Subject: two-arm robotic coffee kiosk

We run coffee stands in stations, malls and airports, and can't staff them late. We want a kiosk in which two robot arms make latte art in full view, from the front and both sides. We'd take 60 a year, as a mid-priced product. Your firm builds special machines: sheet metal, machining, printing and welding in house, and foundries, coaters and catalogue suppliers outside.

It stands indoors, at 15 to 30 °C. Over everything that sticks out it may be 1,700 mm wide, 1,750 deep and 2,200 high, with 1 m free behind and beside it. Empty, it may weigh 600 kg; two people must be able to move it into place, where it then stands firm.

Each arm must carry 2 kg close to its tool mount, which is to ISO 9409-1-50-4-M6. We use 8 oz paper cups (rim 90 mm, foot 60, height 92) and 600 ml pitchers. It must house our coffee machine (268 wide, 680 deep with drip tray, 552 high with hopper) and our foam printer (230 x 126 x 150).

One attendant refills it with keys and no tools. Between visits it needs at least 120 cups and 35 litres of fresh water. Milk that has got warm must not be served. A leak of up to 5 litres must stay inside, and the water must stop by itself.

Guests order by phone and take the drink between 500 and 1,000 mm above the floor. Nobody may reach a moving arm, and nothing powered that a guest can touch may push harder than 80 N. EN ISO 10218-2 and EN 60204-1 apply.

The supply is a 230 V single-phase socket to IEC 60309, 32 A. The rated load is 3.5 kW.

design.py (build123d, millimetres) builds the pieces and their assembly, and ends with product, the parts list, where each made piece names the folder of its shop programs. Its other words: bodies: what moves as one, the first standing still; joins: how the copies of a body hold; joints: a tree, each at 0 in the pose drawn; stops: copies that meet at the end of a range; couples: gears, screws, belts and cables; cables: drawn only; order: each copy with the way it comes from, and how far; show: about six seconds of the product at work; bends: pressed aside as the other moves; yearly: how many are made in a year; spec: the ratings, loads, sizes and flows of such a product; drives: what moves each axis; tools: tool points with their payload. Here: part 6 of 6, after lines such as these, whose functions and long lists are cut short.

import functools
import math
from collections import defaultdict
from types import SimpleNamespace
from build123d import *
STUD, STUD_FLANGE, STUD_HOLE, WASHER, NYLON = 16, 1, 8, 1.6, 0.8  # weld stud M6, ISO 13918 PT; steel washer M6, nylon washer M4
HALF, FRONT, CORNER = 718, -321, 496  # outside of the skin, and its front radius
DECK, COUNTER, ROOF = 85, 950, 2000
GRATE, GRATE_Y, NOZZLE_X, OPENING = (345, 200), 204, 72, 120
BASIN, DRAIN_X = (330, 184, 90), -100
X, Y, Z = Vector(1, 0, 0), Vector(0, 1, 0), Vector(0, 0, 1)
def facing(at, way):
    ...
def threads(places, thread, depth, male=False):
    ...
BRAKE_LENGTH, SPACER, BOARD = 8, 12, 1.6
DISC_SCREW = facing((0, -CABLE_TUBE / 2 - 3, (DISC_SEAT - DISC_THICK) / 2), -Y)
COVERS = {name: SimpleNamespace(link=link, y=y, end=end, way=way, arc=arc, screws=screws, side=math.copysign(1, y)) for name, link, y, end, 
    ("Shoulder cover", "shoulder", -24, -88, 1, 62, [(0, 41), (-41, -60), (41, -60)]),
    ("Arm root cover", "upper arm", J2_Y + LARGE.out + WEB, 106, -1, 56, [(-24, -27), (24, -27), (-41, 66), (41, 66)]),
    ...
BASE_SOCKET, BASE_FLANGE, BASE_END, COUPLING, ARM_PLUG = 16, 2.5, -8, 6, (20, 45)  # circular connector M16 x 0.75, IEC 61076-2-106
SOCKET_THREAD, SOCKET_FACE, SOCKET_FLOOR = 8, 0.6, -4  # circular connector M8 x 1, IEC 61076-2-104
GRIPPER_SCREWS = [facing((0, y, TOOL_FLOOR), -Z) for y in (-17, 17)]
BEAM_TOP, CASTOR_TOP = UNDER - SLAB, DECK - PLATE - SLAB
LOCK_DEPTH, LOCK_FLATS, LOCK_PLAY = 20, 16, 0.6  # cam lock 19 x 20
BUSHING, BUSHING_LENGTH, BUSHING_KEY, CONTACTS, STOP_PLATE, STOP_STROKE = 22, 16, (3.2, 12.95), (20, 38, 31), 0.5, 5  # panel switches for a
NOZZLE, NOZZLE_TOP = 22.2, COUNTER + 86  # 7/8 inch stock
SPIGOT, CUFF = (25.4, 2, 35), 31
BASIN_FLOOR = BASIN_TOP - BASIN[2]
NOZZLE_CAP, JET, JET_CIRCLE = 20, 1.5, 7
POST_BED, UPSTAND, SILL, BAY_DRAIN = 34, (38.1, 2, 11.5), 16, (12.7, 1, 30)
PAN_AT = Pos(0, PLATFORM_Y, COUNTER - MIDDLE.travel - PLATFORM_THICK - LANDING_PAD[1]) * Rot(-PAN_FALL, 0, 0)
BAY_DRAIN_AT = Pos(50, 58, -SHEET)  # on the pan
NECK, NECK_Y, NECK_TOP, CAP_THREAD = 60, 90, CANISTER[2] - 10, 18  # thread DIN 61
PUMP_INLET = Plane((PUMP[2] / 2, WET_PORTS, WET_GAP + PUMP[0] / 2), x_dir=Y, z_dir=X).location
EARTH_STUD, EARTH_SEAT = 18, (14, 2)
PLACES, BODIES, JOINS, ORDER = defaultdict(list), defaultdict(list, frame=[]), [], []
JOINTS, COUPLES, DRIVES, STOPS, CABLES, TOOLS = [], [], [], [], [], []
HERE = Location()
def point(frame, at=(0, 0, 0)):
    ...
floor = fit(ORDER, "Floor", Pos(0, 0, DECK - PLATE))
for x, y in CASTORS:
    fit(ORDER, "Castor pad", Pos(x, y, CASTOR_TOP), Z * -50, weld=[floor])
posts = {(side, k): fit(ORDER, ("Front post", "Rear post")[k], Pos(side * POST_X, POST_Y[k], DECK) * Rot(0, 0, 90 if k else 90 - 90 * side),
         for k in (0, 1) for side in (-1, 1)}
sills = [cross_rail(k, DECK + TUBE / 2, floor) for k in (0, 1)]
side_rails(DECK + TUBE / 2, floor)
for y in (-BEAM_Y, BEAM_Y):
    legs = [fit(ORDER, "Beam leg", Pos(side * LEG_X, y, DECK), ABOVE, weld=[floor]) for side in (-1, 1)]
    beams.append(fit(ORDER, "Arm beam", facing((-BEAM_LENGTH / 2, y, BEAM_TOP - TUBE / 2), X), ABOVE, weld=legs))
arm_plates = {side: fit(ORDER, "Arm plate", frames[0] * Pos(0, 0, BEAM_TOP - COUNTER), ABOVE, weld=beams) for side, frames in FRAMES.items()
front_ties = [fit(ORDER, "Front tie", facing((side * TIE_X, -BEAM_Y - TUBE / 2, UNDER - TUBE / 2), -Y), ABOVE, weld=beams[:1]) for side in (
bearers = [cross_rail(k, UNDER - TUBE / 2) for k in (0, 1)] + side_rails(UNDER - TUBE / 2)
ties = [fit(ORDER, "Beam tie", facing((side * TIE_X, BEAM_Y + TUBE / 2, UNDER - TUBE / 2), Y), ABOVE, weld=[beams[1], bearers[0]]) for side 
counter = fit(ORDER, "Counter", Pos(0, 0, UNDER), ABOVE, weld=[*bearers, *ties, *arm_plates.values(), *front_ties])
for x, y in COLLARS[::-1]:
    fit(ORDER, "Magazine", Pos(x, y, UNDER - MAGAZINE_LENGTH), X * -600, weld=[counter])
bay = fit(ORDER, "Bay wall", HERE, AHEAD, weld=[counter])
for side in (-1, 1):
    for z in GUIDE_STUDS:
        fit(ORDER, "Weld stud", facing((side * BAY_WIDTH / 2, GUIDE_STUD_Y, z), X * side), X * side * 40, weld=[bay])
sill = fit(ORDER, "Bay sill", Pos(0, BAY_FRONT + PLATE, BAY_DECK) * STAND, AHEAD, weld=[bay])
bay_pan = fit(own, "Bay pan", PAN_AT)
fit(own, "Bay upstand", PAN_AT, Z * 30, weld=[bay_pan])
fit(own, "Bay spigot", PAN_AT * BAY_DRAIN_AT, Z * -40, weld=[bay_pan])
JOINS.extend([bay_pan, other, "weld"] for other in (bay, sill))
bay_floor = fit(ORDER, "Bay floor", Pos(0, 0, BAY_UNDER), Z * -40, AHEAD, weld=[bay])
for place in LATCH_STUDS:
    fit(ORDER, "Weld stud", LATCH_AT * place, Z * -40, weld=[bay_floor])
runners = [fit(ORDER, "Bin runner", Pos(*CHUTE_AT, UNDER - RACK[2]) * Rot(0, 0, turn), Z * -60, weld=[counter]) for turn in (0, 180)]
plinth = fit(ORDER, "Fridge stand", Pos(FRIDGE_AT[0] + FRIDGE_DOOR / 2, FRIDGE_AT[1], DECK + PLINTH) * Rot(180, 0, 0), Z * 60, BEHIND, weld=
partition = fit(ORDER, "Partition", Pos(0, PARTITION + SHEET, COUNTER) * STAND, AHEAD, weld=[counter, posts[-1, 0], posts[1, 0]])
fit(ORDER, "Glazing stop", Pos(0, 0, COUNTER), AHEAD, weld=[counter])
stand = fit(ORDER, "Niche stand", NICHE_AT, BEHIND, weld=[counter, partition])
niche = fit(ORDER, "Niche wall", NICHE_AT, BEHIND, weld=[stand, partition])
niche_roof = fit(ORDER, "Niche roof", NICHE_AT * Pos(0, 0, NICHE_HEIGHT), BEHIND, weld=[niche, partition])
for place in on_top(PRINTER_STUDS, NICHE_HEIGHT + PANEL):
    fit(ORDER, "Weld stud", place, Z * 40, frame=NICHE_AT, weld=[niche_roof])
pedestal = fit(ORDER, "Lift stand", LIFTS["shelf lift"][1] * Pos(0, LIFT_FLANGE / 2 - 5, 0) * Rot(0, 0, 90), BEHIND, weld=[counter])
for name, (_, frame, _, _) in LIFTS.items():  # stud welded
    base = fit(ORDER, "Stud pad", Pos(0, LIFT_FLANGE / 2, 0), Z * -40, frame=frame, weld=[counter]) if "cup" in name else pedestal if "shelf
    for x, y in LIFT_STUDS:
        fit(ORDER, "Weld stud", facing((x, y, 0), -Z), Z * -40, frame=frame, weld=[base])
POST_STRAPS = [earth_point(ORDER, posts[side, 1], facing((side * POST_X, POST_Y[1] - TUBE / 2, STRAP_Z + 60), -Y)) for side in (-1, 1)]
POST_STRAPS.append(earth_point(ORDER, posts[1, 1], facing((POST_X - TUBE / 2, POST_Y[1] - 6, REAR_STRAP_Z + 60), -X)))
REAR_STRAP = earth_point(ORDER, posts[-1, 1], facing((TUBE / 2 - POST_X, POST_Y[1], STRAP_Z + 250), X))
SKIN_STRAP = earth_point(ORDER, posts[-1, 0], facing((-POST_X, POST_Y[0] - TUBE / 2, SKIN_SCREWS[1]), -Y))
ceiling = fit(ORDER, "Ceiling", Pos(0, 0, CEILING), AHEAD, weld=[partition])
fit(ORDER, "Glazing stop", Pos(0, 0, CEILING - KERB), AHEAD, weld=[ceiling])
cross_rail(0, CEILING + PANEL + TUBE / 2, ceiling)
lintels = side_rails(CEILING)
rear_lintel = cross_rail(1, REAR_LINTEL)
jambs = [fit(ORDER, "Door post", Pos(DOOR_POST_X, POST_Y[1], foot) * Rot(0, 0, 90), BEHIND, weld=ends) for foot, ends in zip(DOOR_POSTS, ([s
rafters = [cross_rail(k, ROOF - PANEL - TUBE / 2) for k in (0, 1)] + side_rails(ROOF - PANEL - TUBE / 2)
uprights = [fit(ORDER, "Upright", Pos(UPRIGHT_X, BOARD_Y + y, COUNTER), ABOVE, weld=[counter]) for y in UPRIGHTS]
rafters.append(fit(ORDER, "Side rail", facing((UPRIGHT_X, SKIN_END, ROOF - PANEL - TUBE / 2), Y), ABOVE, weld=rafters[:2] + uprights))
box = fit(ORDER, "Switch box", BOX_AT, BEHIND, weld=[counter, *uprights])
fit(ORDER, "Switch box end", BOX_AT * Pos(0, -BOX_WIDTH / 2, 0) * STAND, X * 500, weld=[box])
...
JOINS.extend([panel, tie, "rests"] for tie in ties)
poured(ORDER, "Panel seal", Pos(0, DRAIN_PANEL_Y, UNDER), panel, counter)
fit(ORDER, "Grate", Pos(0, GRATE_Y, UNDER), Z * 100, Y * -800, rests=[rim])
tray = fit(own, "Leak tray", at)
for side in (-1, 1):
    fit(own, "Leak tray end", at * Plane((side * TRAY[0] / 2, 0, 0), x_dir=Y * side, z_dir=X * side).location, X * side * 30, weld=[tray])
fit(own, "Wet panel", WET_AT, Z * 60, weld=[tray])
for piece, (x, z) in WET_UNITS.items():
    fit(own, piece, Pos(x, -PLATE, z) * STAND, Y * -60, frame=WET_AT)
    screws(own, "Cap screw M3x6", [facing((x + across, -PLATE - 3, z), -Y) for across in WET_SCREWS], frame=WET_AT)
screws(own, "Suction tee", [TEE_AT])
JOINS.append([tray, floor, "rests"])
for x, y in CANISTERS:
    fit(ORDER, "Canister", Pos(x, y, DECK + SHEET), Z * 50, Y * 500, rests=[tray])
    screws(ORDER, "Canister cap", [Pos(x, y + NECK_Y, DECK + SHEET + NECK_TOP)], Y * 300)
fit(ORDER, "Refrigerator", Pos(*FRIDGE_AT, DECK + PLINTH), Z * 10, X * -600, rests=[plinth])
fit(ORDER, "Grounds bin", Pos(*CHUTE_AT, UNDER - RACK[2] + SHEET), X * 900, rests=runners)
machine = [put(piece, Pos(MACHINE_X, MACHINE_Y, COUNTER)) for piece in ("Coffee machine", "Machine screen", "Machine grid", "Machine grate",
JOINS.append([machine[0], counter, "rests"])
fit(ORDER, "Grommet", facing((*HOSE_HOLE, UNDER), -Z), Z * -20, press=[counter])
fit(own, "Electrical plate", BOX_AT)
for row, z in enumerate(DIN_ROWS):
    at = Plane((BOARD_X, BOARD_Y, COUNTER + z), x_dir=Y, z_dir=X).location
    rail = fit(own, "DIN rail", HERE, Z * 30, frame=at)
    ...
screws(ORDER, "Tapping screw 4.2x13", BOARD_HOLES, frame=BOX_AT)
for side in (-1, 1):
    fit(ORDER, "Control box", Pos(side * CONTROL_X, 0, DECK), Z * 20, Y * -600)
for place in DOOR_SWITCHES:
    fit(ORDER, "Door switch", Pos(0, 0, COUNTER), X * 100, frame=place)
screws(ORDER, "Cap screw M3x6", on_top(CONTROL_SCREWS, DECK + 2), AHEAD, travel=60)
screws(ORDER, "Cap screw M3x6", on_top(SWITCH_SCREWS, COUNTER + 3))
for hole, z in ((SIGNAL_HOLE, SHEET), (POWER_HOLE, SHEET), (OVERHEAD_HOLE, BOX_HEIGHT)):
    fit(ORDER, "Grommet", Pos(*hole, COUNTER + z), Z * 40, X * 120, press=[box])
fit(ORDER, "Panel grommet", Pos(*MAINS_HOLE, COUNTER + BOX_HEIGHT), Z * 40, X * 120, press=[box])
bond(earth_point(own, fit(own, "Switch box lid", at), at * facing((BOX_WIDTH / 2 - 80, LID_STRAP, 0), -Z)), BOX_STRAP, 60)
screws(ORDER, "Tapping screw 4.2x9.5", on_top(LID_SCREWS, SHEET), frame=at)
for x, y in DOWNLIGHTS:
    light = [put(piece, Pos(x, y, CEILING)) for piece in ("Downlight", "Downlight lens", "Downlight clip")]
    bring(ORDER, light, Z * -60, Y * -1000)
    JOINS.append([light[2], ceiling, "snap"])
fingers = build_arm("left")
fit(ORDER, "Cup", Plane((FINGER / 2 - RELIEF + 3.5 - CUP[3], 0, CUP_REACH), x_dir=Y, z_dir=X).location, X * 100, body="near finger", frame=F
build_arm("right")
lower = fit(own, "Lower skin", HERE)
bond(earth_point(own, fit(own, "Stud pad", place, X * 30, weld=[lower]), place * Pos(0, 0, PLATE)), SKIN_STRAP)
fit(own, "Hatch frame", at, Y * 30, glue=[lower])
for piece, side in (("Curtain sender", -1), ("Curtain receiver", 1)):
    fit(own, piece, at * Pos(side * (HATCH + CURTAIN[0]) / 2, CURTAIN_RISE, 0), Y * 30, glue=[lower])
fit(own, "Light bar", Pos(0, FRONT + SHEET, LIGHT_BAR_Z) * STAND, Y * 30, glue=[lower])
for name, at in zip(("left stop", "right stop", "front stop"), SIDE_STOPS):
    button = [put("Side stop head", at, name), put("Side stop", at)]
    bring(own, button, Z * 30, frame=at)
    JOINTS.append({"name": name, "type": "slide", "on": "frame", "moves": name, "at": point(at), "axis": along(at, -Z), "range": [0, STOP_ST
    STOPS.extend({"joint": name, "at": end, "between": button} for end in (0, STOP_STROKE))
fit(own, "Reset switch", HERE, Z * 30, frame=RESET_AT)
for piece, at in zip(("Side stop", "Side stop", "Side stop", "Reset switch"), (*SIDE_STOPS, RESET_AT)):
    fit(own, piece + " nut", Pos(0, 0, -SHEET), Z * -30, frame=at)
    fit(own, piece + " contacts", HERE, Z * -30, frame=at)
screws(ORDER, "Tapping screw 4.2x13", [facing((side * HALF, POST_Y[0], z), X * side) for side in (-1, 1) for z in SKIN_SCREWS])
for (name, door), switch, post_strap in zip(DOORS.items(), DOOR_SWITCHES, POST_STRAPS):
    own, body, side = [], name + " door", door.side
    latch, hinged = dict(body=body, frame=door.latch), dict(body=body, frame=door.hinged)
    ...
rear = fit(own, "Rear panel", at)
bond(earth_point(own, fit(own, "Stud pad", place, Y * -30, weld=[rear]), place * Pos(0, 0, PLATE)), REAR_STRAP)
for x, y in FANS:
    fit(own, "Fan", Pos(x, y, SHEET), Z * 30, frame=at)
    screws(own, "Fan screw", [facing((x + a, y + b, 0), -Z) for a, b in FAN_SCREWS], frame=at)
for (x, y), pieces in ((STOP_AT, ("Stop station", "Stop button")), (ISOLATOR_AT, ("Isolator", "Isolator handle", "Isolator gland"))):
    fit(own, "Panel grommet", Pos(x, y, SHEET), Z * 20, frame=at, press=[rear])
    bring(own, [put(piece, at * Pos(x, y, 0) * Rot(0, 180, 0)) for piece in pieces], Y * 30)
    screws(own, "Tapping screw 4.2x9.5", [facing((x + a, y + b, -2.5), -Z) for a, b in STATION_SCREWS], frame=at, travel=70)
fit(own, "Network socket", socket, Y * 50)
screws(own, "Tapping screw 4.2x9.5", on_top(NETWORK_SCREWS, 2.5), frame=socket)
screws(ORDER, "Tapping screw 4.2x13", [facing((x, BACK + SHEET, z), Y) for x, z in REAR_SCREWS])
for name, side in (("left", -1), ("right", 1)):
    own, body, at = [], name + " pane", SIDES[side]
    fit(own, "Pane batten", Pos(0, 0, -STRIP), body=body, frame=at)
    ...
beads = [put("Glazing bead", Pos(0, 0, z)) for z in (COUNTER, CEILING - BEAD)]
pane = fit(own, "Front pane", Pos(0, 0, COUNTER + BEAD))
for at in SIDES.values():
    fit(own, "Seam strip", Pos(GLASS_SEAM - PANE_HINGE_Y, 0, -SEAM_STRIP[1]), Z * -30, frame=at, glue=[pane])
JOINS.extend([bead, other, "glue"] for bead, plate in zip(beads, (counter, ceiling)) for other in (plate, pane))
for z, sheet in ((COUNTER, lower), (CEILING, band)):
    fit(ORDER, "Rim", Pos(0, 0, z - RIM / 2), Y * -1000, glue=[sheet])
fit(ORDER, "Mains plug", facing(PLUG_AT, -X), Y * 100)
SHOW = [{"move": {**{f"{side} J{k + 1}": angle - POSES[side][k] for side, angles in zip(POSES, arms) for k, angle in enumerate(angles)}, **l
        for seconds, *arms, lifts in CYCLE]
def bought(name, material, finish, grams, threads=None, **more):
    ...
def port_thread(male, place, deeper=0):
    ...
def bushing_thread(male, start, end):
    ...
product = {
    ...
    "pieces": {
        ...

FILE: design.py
        "Output encoder ring": bought("magnetic encoder disc 30 for the iC-MU, nonius tracks of 32 and 31 pole pairs, hub with through bore 8", "ferrite on steel", "black", 8, threads([DISC_SCREW], 2, 3)),
        "Spacer": bought("hexagon standoff M3 x 12, male and female", "brass", "nickel", 2, threads([HERE], 3, 8, True) + threads([Pos(0, 0, SPACER)], 3, 7)),
        "Bus socket": bought("keyed, latching board connector Harwin Datamate L-Tek, 2 x 5 poles, 3 A a pole, with its plug", "PPS", "black plastic", 2),
        "Arm plug": bought("keyed cable plug M16, 12 poles, 3 A a pole, with cable clamp", "brass and PA6", "nickel", 35,
                           [{"male": False, "d": BASE_SOCKET, "pitch": 0.75, "from": (0, 0, 0), "to": (0, 0, COUPLING)}]),
        "Base socket": bought("keyed flange connector M16, 12 poles, 3 A a pole, with potted leads", "brass", "nickel", 16,
                              [{"male": True, "d": BASE_SOCKET, "pitch": 0.75, "from": (0, 0, BASE_END), "to": (0, 0, BASE_END + COUPLING + 2)}]),
        "Dowel": {"bought": "ISO2338 3x8"},
        "Tool dowel": {"bought": "ISO2338 6x12"},  # h8
        "Foot dowel": {"bought": "ISO2338 6x20"},
        "Ring button": bought("flush push button 9 mm, stainless", "stainless steel", "dark grey steel", 3),
        "Pause button": bought("flush push button 9 mm, lit, black", "PC", "black plastic", 2),
        "Tool socket": bought("potted tool socket M8, 4 poles, 60 V DC, 4 A a pole, IP67", "brass", "blackened steel", 2,
                              [{"male": False, "d": SOCKET_THREAD, "pitch": 1, "from": (0, 0, SOCKET_FACE), "to": (0, 0, SOCKET_FLOOR)}]),
        "Socket cap": bought("screw cap for a socket M8, sealing, IP67", "PA6", "black plastic", 0.3,
                             [{"male": True, "d": SOCKET_THREAD, "pitch": 1, "from": (0, 0, SOCKET_FACE), "to": (0, 0, SOCKET_FLOOR + 0.6)}]),
        "Tool fuse": bought("subminiature fuse 1 A slow, 125 V, with axial leads, in a sleeve", "ceramic", "green plastic", 0.4),
        "Gripper": bought("servo gripper actuator, parallel jaws, rack and pinion, 24 mm stroke, 30 N, 24 to 48 V 20 W, CAN", "aluminium", "black", 190, threads(GRIPPER_SCREWS, 3, 8)),
        "Gripper jaw": bought("servo gripper actuator, parallel jaws, rack and pinion, 24 mm stroke, 30 N, 24 to 48 V 20 W, CAN", "aluminium", "white paint", 10),
        "Gripper plug": bought("keyed push-pull cable plug 7 mm, 4 poles", "PA6", "black plastic", 2),
        "Holder sleeve": bought("compression limiter for M6, 9 x 6.6 x 4.5", "stainless steel", "stainless steel", 1),
        "Threaded insert": {"bought": "INSERT M4x8"},
        "Pitcher": bought("milk pitcher 600 ml, coated stainless", "stainless steel", "#eeeae0 paint", 230),
        "Cup": bought("paper cup 8 oz", "card", "white", 9, prop=True),
        "Cup stack": bought("sleeve of 70 paper cups 8 oz, nested 7 apart", "card", "white", 630, prop=True),

        "Castor": bought("levelling castor 50 mm, 250 kg, stem M12", "aluminium", "light grey paint", 550, threads([Pos(0, 0, CASTOR_TOP + 12)], 12, 12, True)),
        "Left hinge pin": bought("weld-on lift-off hinge 12 x 80, left hand", "mild steel S235", "white paint", 38),
        "Left hinge socket": bought("weld-on lift-off hinge 12 x 80, left hand", "mild steel S235", "white paint", 38),
        "Right hinge pin": bought("weld-on lift-off hinge 12 x 80, right hand", "mild steel S235", "white paint", 38),
        "Right hinge socket": bought("weld-on lift-off hinge 12 x 80, right hand", "mild steel S235", "white paint", 38),
        "Pane hinge": bought("screw-on hinge 60 x 50, with its shim", "zinc", "white paint", 75),
        "Pane hinge leaf": bought("screw-on hinge 60 x 50, with its shim", "zinc", "white paint", 50),
        "Safety hinge": bought("safety hinge switch 60 x 50, 2 break contacts, 24 V, with its shim", "zinc", "white paint", 75),
        "Safety hinge leaf": bought("safety hinge switch 60 x 50, 2 break contacts, 24 V, with its shim", "zinc", "white paint", 50),
        "Lock body": bought("cam lock 19 x 20, cam 35, 2 keys, keyed alike", "zinc", "chrome", 25, [{"male": True, "d": 19, "pitch": 1, "from": (0, 0, 0), "to": (0, 0, -LOCK_DEPTH)}]),
        "Lock cam": bought("cam lock 19 x 20, cam 35, 2 keys, keyed alike", "steel", "chrome", 22),
        "Lock nut": bought("panel nut M19 x 1", "steel", "zinc steel", 4, [{"male": False, "d": 19, "pitch": 1, "from": (0, 0, 0), "to": (0, 0, -3)}]),
        "Lock washer": bought("nylon washer 26 x 19.2 x 1.6", "PA6", "white plastic", 0.4),
        "Water fitting": bought("push-in fitting M10 for 8 mm tube", "stainless steel", "stainless steel", 18, threads([Pos(0, 0, 13)], 10, 13, True)),
        "Sealing ring": bought("flat sealing ring DIN 7603 10 x 14 x 1, copper, for M10", "copper", "copper", 0.64),
        "Drain cuff": bought("rubber hose cuff 25 x 50", "rubber EPDM", "black rubber", 16),
        "Hose clip": bought("worm-drive hose clip 25 to 40, band 9", "stainless steel", "stainless steel", 12),
        "Weld stud": bought("weld stud M6 x 16, ISO 13918 PT, steel 4.8, copper plated", "mild steel S235", "steel", 3, threads([Pos(0, 0, STUD)], 6, STUD - 2, True)),
        "Nut": {"bought": "ISO7040 M6"},
        "Washer": {"bought": "ISO7089 M6"},
        "Nylon washer": {"bought": "NYLON M4"},
        "Spring washer": bought("spring lock washer M6, DIN 127 B, 6.1 x 11.8 x 1.6", "spring steel", "zinc steel", 0.9),
        "Buffer": bought("self-adhesive rubber foot 16 x 8, 4 kg", "rubber", "black rubber", 1.5),
        "Landing pad": {"bought": "FOOT 20x13"},
        "Tip bush": bought("flanged plain bush 5 x 7 x 5, flange 11, plastic", "filled PA6 with solid lubricant", "dark grey plastic", 0.22),
        "Home sensor": bought("inductive proximity switch 12 x 12 x 27, senses any metal 4 mm over its top, 24 V", "PBT", "blue plastic", 8),
        "Cup sensor": bought("photoelectric sensor 12 x 10 x 26, 24 V, laser class 1, spot 0.5, with background suppression", "ABS", "black plastic", 8),
        "Collar light": bought("LED ring 190, 24 V 3 W, blue", "silicone", "#a9d2ff plastic", 40),
        "Platform light": bought("LED ring 136, 24 V 2 W, white", "acrylic", "#f2f8ff plastic", 30),
        "Light bar": bought("LED bar 160, 24 V 2 W", "acrylic", "#cfe0ff plastic", 20),
        "Downlight": bought("LED downlight 76, 24 V 4 W, with its spring clip", "aluminium", "white paint", 70),
        "Downlight lens": bought("LED downlight 76, 24 V 4 W, with its spring clip", "PC", "black plastic", 10),
        "Downlight clip": bought("LED downlight 76, 24 V 4 W, with its spring clip", "spring steel", "steel", 3, flexible=True),
        "Knob": bought("ball knob with brass insert DIN 319 E25, M6, black", "bakelite", "black plastic", 13, threads([facing((0, 0, 0), -Z)], 6, 10)),
        "Magnet": {"bought": "MAGNET 10x3"},
        "Coffee machine": bought("bean-to-cup coffee machine with milk foamer and grounds chute, 230 V 2300 W", "steel and ABS", "black plastic", 24000),
        "Machine screen": bought("bean-to-cup coffee machine with milk foamer and grounds chute, 230 V 2300 W", "glass", "#34373d plastic", 200),
        "Machine grid": bought("bean-to-cup coffee machine with milk foamer and grounds chute, 230 V 2300 W", "stainless steel", "chrome", 90),
        "Machine grate": bought("bean-to-cup coffee machine with milk foamer and grounds chute, 230 V 2300 W", "stainless steel", "stainless steel", 200),
        "Machine hopper": bought("bean-to-cup coffee machine with milk foamer and grounds chute, 230 V 2300 W", "SAN", "dark brown plastic", 600),
        "Machine tube": bought("bean-to-cup coffee machine with milk foamer and grounds chute, 230 V 2300 W", "PTFE", "light grey plastic", 2),
        "Machine catch": bought("bean-to-cup coffee machine with milk foamer and grounds chute, 230 V 2300 W", "ABS", "red plastic", 0.3),
        "Foam printer": bought("edible-ink foam printer head unit, 24 V 40 W", "steel and ABS", "white plastic", 3500),
        "Refrigerator": bought("milk refrigerator 40 l, 230 V 70 W, with a potential-free temperature alarm contact", "steel", "dark grey paint", 17000),
        "Canister": bought("water canister 20 l, neck DIN 61", "HDPE", "#cfe0ee plastic", 950,
                           [{"male": True, "d": NECK, "pitch": 6, "from": (0, NECK_Y, NECK_TOP), "to": (0, NECK_Y, NECK_TOP - CAP_THREAD - 6)}]),
        "Canister cap": bought("canister cap DIN 61, vented, with a loose ring nut, hose tails, dip hose and float switch", "PP", "blue plastic", 70,
                               [{"male": False, "d": NECK, "pitch": 6, "from": (0, 0, 0), "to": (0, 0, -CAP_THREAD)}]),
        "Grounds bin": bought("container GN 1/3, 150 deep, 5.7 l", "stainless steel", "stainless steel", 900),
        "Water pump": bought("diaphragm pump 4 l/min with pressure switch 3 bar, 24 V 40 W", "PP", "black plastic", 650, port_thread(False, PUMP_INLET, 3)),
        "Suction tee": bought("push-in swivel run tee G1/4 for 8 mm tube, for drinking water", "acetal (POM)", "grey plastic", 14, port_thread(True, HERE)),
        "Water filter": bought("water filter cartridge with head", "PP", "blue plastic", 600),
        "Rinse valve": bought("solenoid valve 2/2 for water, 24 V 5 W", "stainless steel", "black plastic", 160),
        "Leak sensor": bought("water leak sensor with two stainless electrodes, 24 V 0.5 W, IP67", "ABS", "grey plastic", 45),
        "DIN rail": bought("top hat rail 35 x 7.5, 440 long", "steel", "zinc steel", 150),
        "Residual current breaker": bought("residual current breaker 2 poles, 40 A, 30 mA, with rail clip", "PC", "light grey plastic", 200),
        "Circuit breaker": bought("circuit breaker C16, live and neutral, 230 V, with rail clip", "PC", "light grey plastic", 110),
        "Drive contactor": bought("DC contactor 2 poles, 25 A, with a mirror contact, coil 24 V, with rail clip", "PC", "grey plastic", 380),
        "Appliance contactor": bought("installation contactor 4 poles, 230 V 25 A, with a mirror contact, coil 24 V, with rail clip", "PC", "grey plastic", 240),
        "Safety relay": bought("safety relay, two channels, with feedback loop and monitored or automatic start, 24 V, with rail clip", "PC", "yellow plastic", 190),
        "Terminal strip": bought("terminal strip with earth terminals and 24 V fuses, with rail clip", "PC", "grey plastic", 200),
        "Arm supply": bought("rail power supply 230 V to 48 V, 480 W, half as much again for 3 s, with rail clip", "PC", "grey plastic", 1500),
        "Arm breaker": bought("DC circuit breaker 10 A, 60 V, with rail clip", "PC", "light grey plastic", 110),
        "Control supply": bought("rail power supply 230 V to 24 V, 240 W, with rail clip", "PC", "grey plastic", 1000),
        "Computer": bought("fanless industrial computer, 24 V 30 W, with rail clip", "PC", "black plastic", 1100),
        "Input output controller": bought("programmable controller, 32 inputs and 32 outputs of 0.5 A, six of them pulse outputs, 24 V, with rail clip", "PC", "dark grey plastic", 400),
        "Stepper driver": bought("stepper driver 24 V 2.2 A, with rail clip", "PC", "black plastic", 250),
        "Pump relay": bought("coupling relay 10 A, coil 24 V, with diode and rail clip", "PC", "grey plastic", 70),
        "Valve relay": bought("coupling relay 10 A, coil 24 V, with diode and rail clip", "PC", "grey plastic", 70),
        "Control box": bought("arm controller, 48 V, with brake chopper and resistor, Ethernet and stop inputs", "aluminium", "dark grey paint", 1100),
        "Door switch": bought("magnetic safety door switch, 2 contacts, 24 V", "PBT", "red plastic", 60),
        "Switch magnet": bought("coded magnet for a safety door switch, 30 x 20 x 4", "PBT", "red plastic", 8),
        "Hatch lock": bought("guard-locking safety switch, spring-locked bolt 8 x 10 stroke, solenoid 24 V 8 W, 10 N, 2 contacts, IP67", "PBT", "red plastic", 260),
        "Hatch bolt": bought("guard-locking safety switch, spring-locked bolt 8 x 10 stroke, solenoid 24 V 8 W, 10 N, 2 contacts, IP67", "stainless steel", "stainless steel", 14),
        "Curtain sender": bought("safety light curtain sender 220 long, beams 7 apart from end to end, 24 V 2 W", "aluminium", "black plastic", 100),
        "Curtain receiver": bought("safety light curtain receiver 220 long, beams 7 apart from end to end, 24 V 2 W", "aluminium", "black plastic", 100),
        "Fan": bought("fan 120 x 25 with filter, 24 V 4 W", "PBT", "black plastic", 140),
        "Mains plug": bought("plug IEC 60309, 230 V 32 A, with earth", "PA6", "blue plastic", 220),
        "Earth stud": bought("weld-on earthing stud M6 x 18 with a contact flange 14, nickel plated", "mild steel S235", "nickel", 6,
                             threads([Pos(0, 0, EARTH_STUD)], 6, EARTH_STUD - EARTH_SEAT[1], True)),
        "Earth lug": bought("crimp ring terminal M6, yellow, 4-6 mm2, earth", "copper", "tin", 2),
        "Cable bush": bought("rubber cable bush for a 7 mm hole", "rubber", "black rubber", 0.2),
        "Grommet": bought("rubber grommet 50", "rubber", "black rubber", 8),
        "Stop station": bought("emergency stop station, 2 break contacts", "PC", "yellow plastic", 130),
        "Stop button": bought("emergency stop station, 2 break contacts", "PC", "red plastic", 20),
        "Side stop": bought("emergency stop button 22 mm, 40 mm head, twist release, 2 NC, with a yellow plate 60", "PA6", "yellow plastic", 16, bushing_thread(True, 0, -BUSHING_LENGTH)),
        "Side stop head": bought("emergency stop button 22 mm, 40 mm head, twist release, 2 NC, with a yellow plate 60", "PA6", "red plastic", 14),
        "Side stop nut": bought("emergency stop button 22 mm, 40 mm head, twist release, 2 NC, with a yellow plate 60", "PA6", "grey plastic", 4, bushing_thread(False, 0, -6)),
        "Side stop contacts": bought("emergency stop button 22 mm, 40 mm head, twist release, 2 NC, with a yellow plate 60", "PA6", "grey plastic", 28),
        "Reset switch": bought("reset key switch for a 22 mm hole, spring return, 1 NO", "zinc", "chrome", 36, bushing_thread(True, 0, -BUSHING_LENGTH)),
        "Reset switch nut": bought("reset key switch for a 22 mm hole, spring return, 1 NO", "PA6", "grey plastic", 2.5, bushing_thread(False, 0, -6)),
        "Reset switch contacts": bought("reset key switch for a 22 mm hole, spring return, 1 NO", "PA6", "grey plastic", 20),
        "Isolator": bought("isolator 2 poles, 230 V 32 A, enclosed, with its cable gland M20", "PC", "grey plastic", 200),
        "Isolator handle": bought("isolator 2 poles, 230 V 32 A, enclosed, with its cable gland M20", "PC", "red plastic", 20),
        "Isolator gland": bought("isolator 2 poles, 230 V 32 A, enclosed, with its cable gland M20", "PA6", "light grey plastic", 12),
        "Panel grommet": bought("push-in rubber grommet 20, bore 15", "rubber", "black rubber", 1.3),
        "Network socket": bought("RJ45 panel coupler with flange", "zinc", "nickel", 30),
        "Cap screw M2x10": {"bought": "ISO4762 M2x10"},
        "Cap screw M3x6": {"bought": "ISO4762 M3x6"},
        "Cap screw M3x8": {"bought": "ISO4762 M3x8"},
        "Cap screw M3x10": {"bought": "ISO4762 M3x10"},
        "Cap screw M3x12": {"bought": "ISO4762 M3x12"},
        "Cap screw M3x16": {"bought": "ISO4762 M3x16"},
        "Cap screw M4x10": {"bought": "ISO4762 M4x10"},
        "Cap screw M4x16": {"bought": "ISO4762 M4x16", "finish": "stainless steel"},
        "Cap screw M4x20": {"bought": "ISO4762 M4x20"},
        "Cap screw M4x25": {"bought": "ISO4762 M4x25"},
        "Cap screw M5x16": {"bought": "ISO4762 M5x16"},
        "Cap screw M6x12": {"bought": "ISO4762 M6x12", "finish": "stainless steel"},
        "Cap screw M6x20": {"bought": "ISO4762 M6x20", "finish": "stainless steel"},
        "Cover screw": {"bought": "ISO4762 M2.5x8", "finish": "blackened steel"},
        "Sunk screw M4x20": {"bought": "ISO10642 M4x20", "finish": "white paint"},
        "Sunk screw M4x14": {"bought": "ISO10642 M4x14", "finish": "stainless steel"},
        "Set screw": {"bought": "ISO4026 M3x3"},
        "Set screw M2x3": {"bought": "ISO4026 M2x3"},
        "Button screw M4x12": {"bought": "ISO7380 M4x12", "finish": "stainless steel"},
        "Button screw M4x16": {"bought": "ISO7380 M4x16", "finish": "stainless steel"},
        "Fan screw": {"bought": "TAPPING 5.5x13"},
        "Tapping screw 4.2x9.5": {"bought": "TAPPING 4.2x9.5"},
        "Tapping screw 4.2x13": {"bought": "TAPPING 4.2x13"},
    },
    "bodies": dict(BODIES),
    # Every machine screw of the arms, the lifts and the pump goes in with medium threadlocker, which no join names
    "joins": JOINS,
    "joints": JOINTS,
    "couples": COUPLES,
    "stops": STOPS,
    "bends": BENDS,
    # The arms' ranges are those of the free arm; inside the glazing the controller keeps each to its taught paths.
    "drives": DRIVES,
    "tools": TOOLS,
    # 230 V, 16 A at most: 32 A plug and isolator; in the switch box a 40 A 30 mA breaker, then one C16 breaker each for coffee machine (10 A, through the appliance
    #   contactor), refrigerator (0.5 A), the two arm supplies and the control supply. Earth goes to the terminal strip and to a stud in the box, which is welded to the frame;
    #   straps bond its lid, the three doors, the rear panel and the lower skin. The black cables have three cores, whose earth ends on the strip; each is drawn as one
    # 48 V 2 x 10 A: arm supply, 10 A breaker, two drive contactors in series, orange cable to the control box, and a sheathed cable to the socket in the arm's foot. From there
    #   four red and four black wires (3 A each, 12 A a rail) and the CAN pair run from drive board to drive board. All six joints at rated torque and full speed
    #   give 327 W and take 12 A; the controller keeps an arm to 7 A, and the kiosk under 3.5 kW. Each board feeds its motor (three leads, 6 A peak) and its brake (two leads, 0.1 A) and reads both
    #   encoder discs. The J6 board reads the ring's three buttons and ends the CAN line; one pair goes on through a 1 A fuse to the capped 60 V tool socket and the gripper (0.4 A).
    #   What the motors feed back when they brake goes into a 4.7 ohm resistor in the control box, whose chopper holds the rail under 53 V, also with the contactors open.
    # 24 V 10 A: control supply, fused terminal strip, blue cables to computer (1.3 A), controller, safety relays, printer (1.7 A), downlights (0.8 A) and both fans, and through
    #   the appliance contactor to the relays of pump (1.7 A) and valve (0.2 A). The five stepper drivers (1.7 A, or 0.7 A) have dark grey cables to the lift motors. The controller's
    #   18 outputs are step and direction for these, the two relays, hatch lock and five lights; its 19 inputs are seven home sensors, five cup sensors, two floats, the leak sensor,
    #   the refrigerator's alarm contact and the three safety relays. Water in the tray drops the relays of pump and valve. The alarm contact opens when the milk is too warm
    #   or the refrigerator has no power, and no milk is served until an attendant has changed it.
    #   The controller shuts the hatch, and raises the platform, only when the bay's sensors see it empty. Each of these cables holds all the leads of its load
    # Safety, on grey two-channel cables. First relay: four stop buttons (left, right, front, rear), three door switches and both safety hinges; it drops both drive contactors, the
    #   appliance contactor (coffee machine, pump, valve), the control boxes' stop inputs and the other two relays, and the brakes close. It closes again only when the reset
    #   key is turned and let go, and only if the mirror contacts of all three contactors, in series with that key, show that none has welded.
    #   Second relay: the hatch lock; unless the hatch is shut and bolted, it holds both arms in their protective stop and cuts the drivers of platform, shelf and cup lifts.
    #   Third relay: the light curtain, which cuts the hatch's driver. These two belong to each delivery, and start again by themselves.
    # Green Ethernet cables join the computer to control boxes, controller, coffee machine, printer and the socket at the rear: drinks are ordered and paid by phone.
    "cables": CABLES,
    "order": ORDER,
    "show": SHOW,
    "spec": {
        "grams": 450000,
        "size": [2 * HALF, None, ROOF], "volts": 230, "watts": 3500,
        # The pump's 4 l/min leave the four jets at 1 bar; basin and bay drain into the waste can. The other ways are hoses and bought units.
        "flows": [{"of": "water", "bar": 3, "in": [NOZZLE_X, GRATE_Y, BASIN_FLOOR - 15], "out": [NOZZLE_X + JET_CIRCLE / 2, GRATE_Y, NOZZLE_TOP - 1], "bore": JET},
                  {"of": "water", "bar": 0, "in": [DRAIN_X, GRATE_Y, BASIN_FLOOR + 1], "out": [DRAIN_X, GRATE_Y, BASIN_FLOOR - SPIGOT[2] + 2], "bore": 19},
                  {"of": "water", "bar": 0, "in": point(PAN_AT * BAY_DRAIN_AT, Z), "out": point(PAN_AT * BAY_DRAIN_AT, Z * (2 - BAY_DRAIN[2])), "bore": 9}]},
}
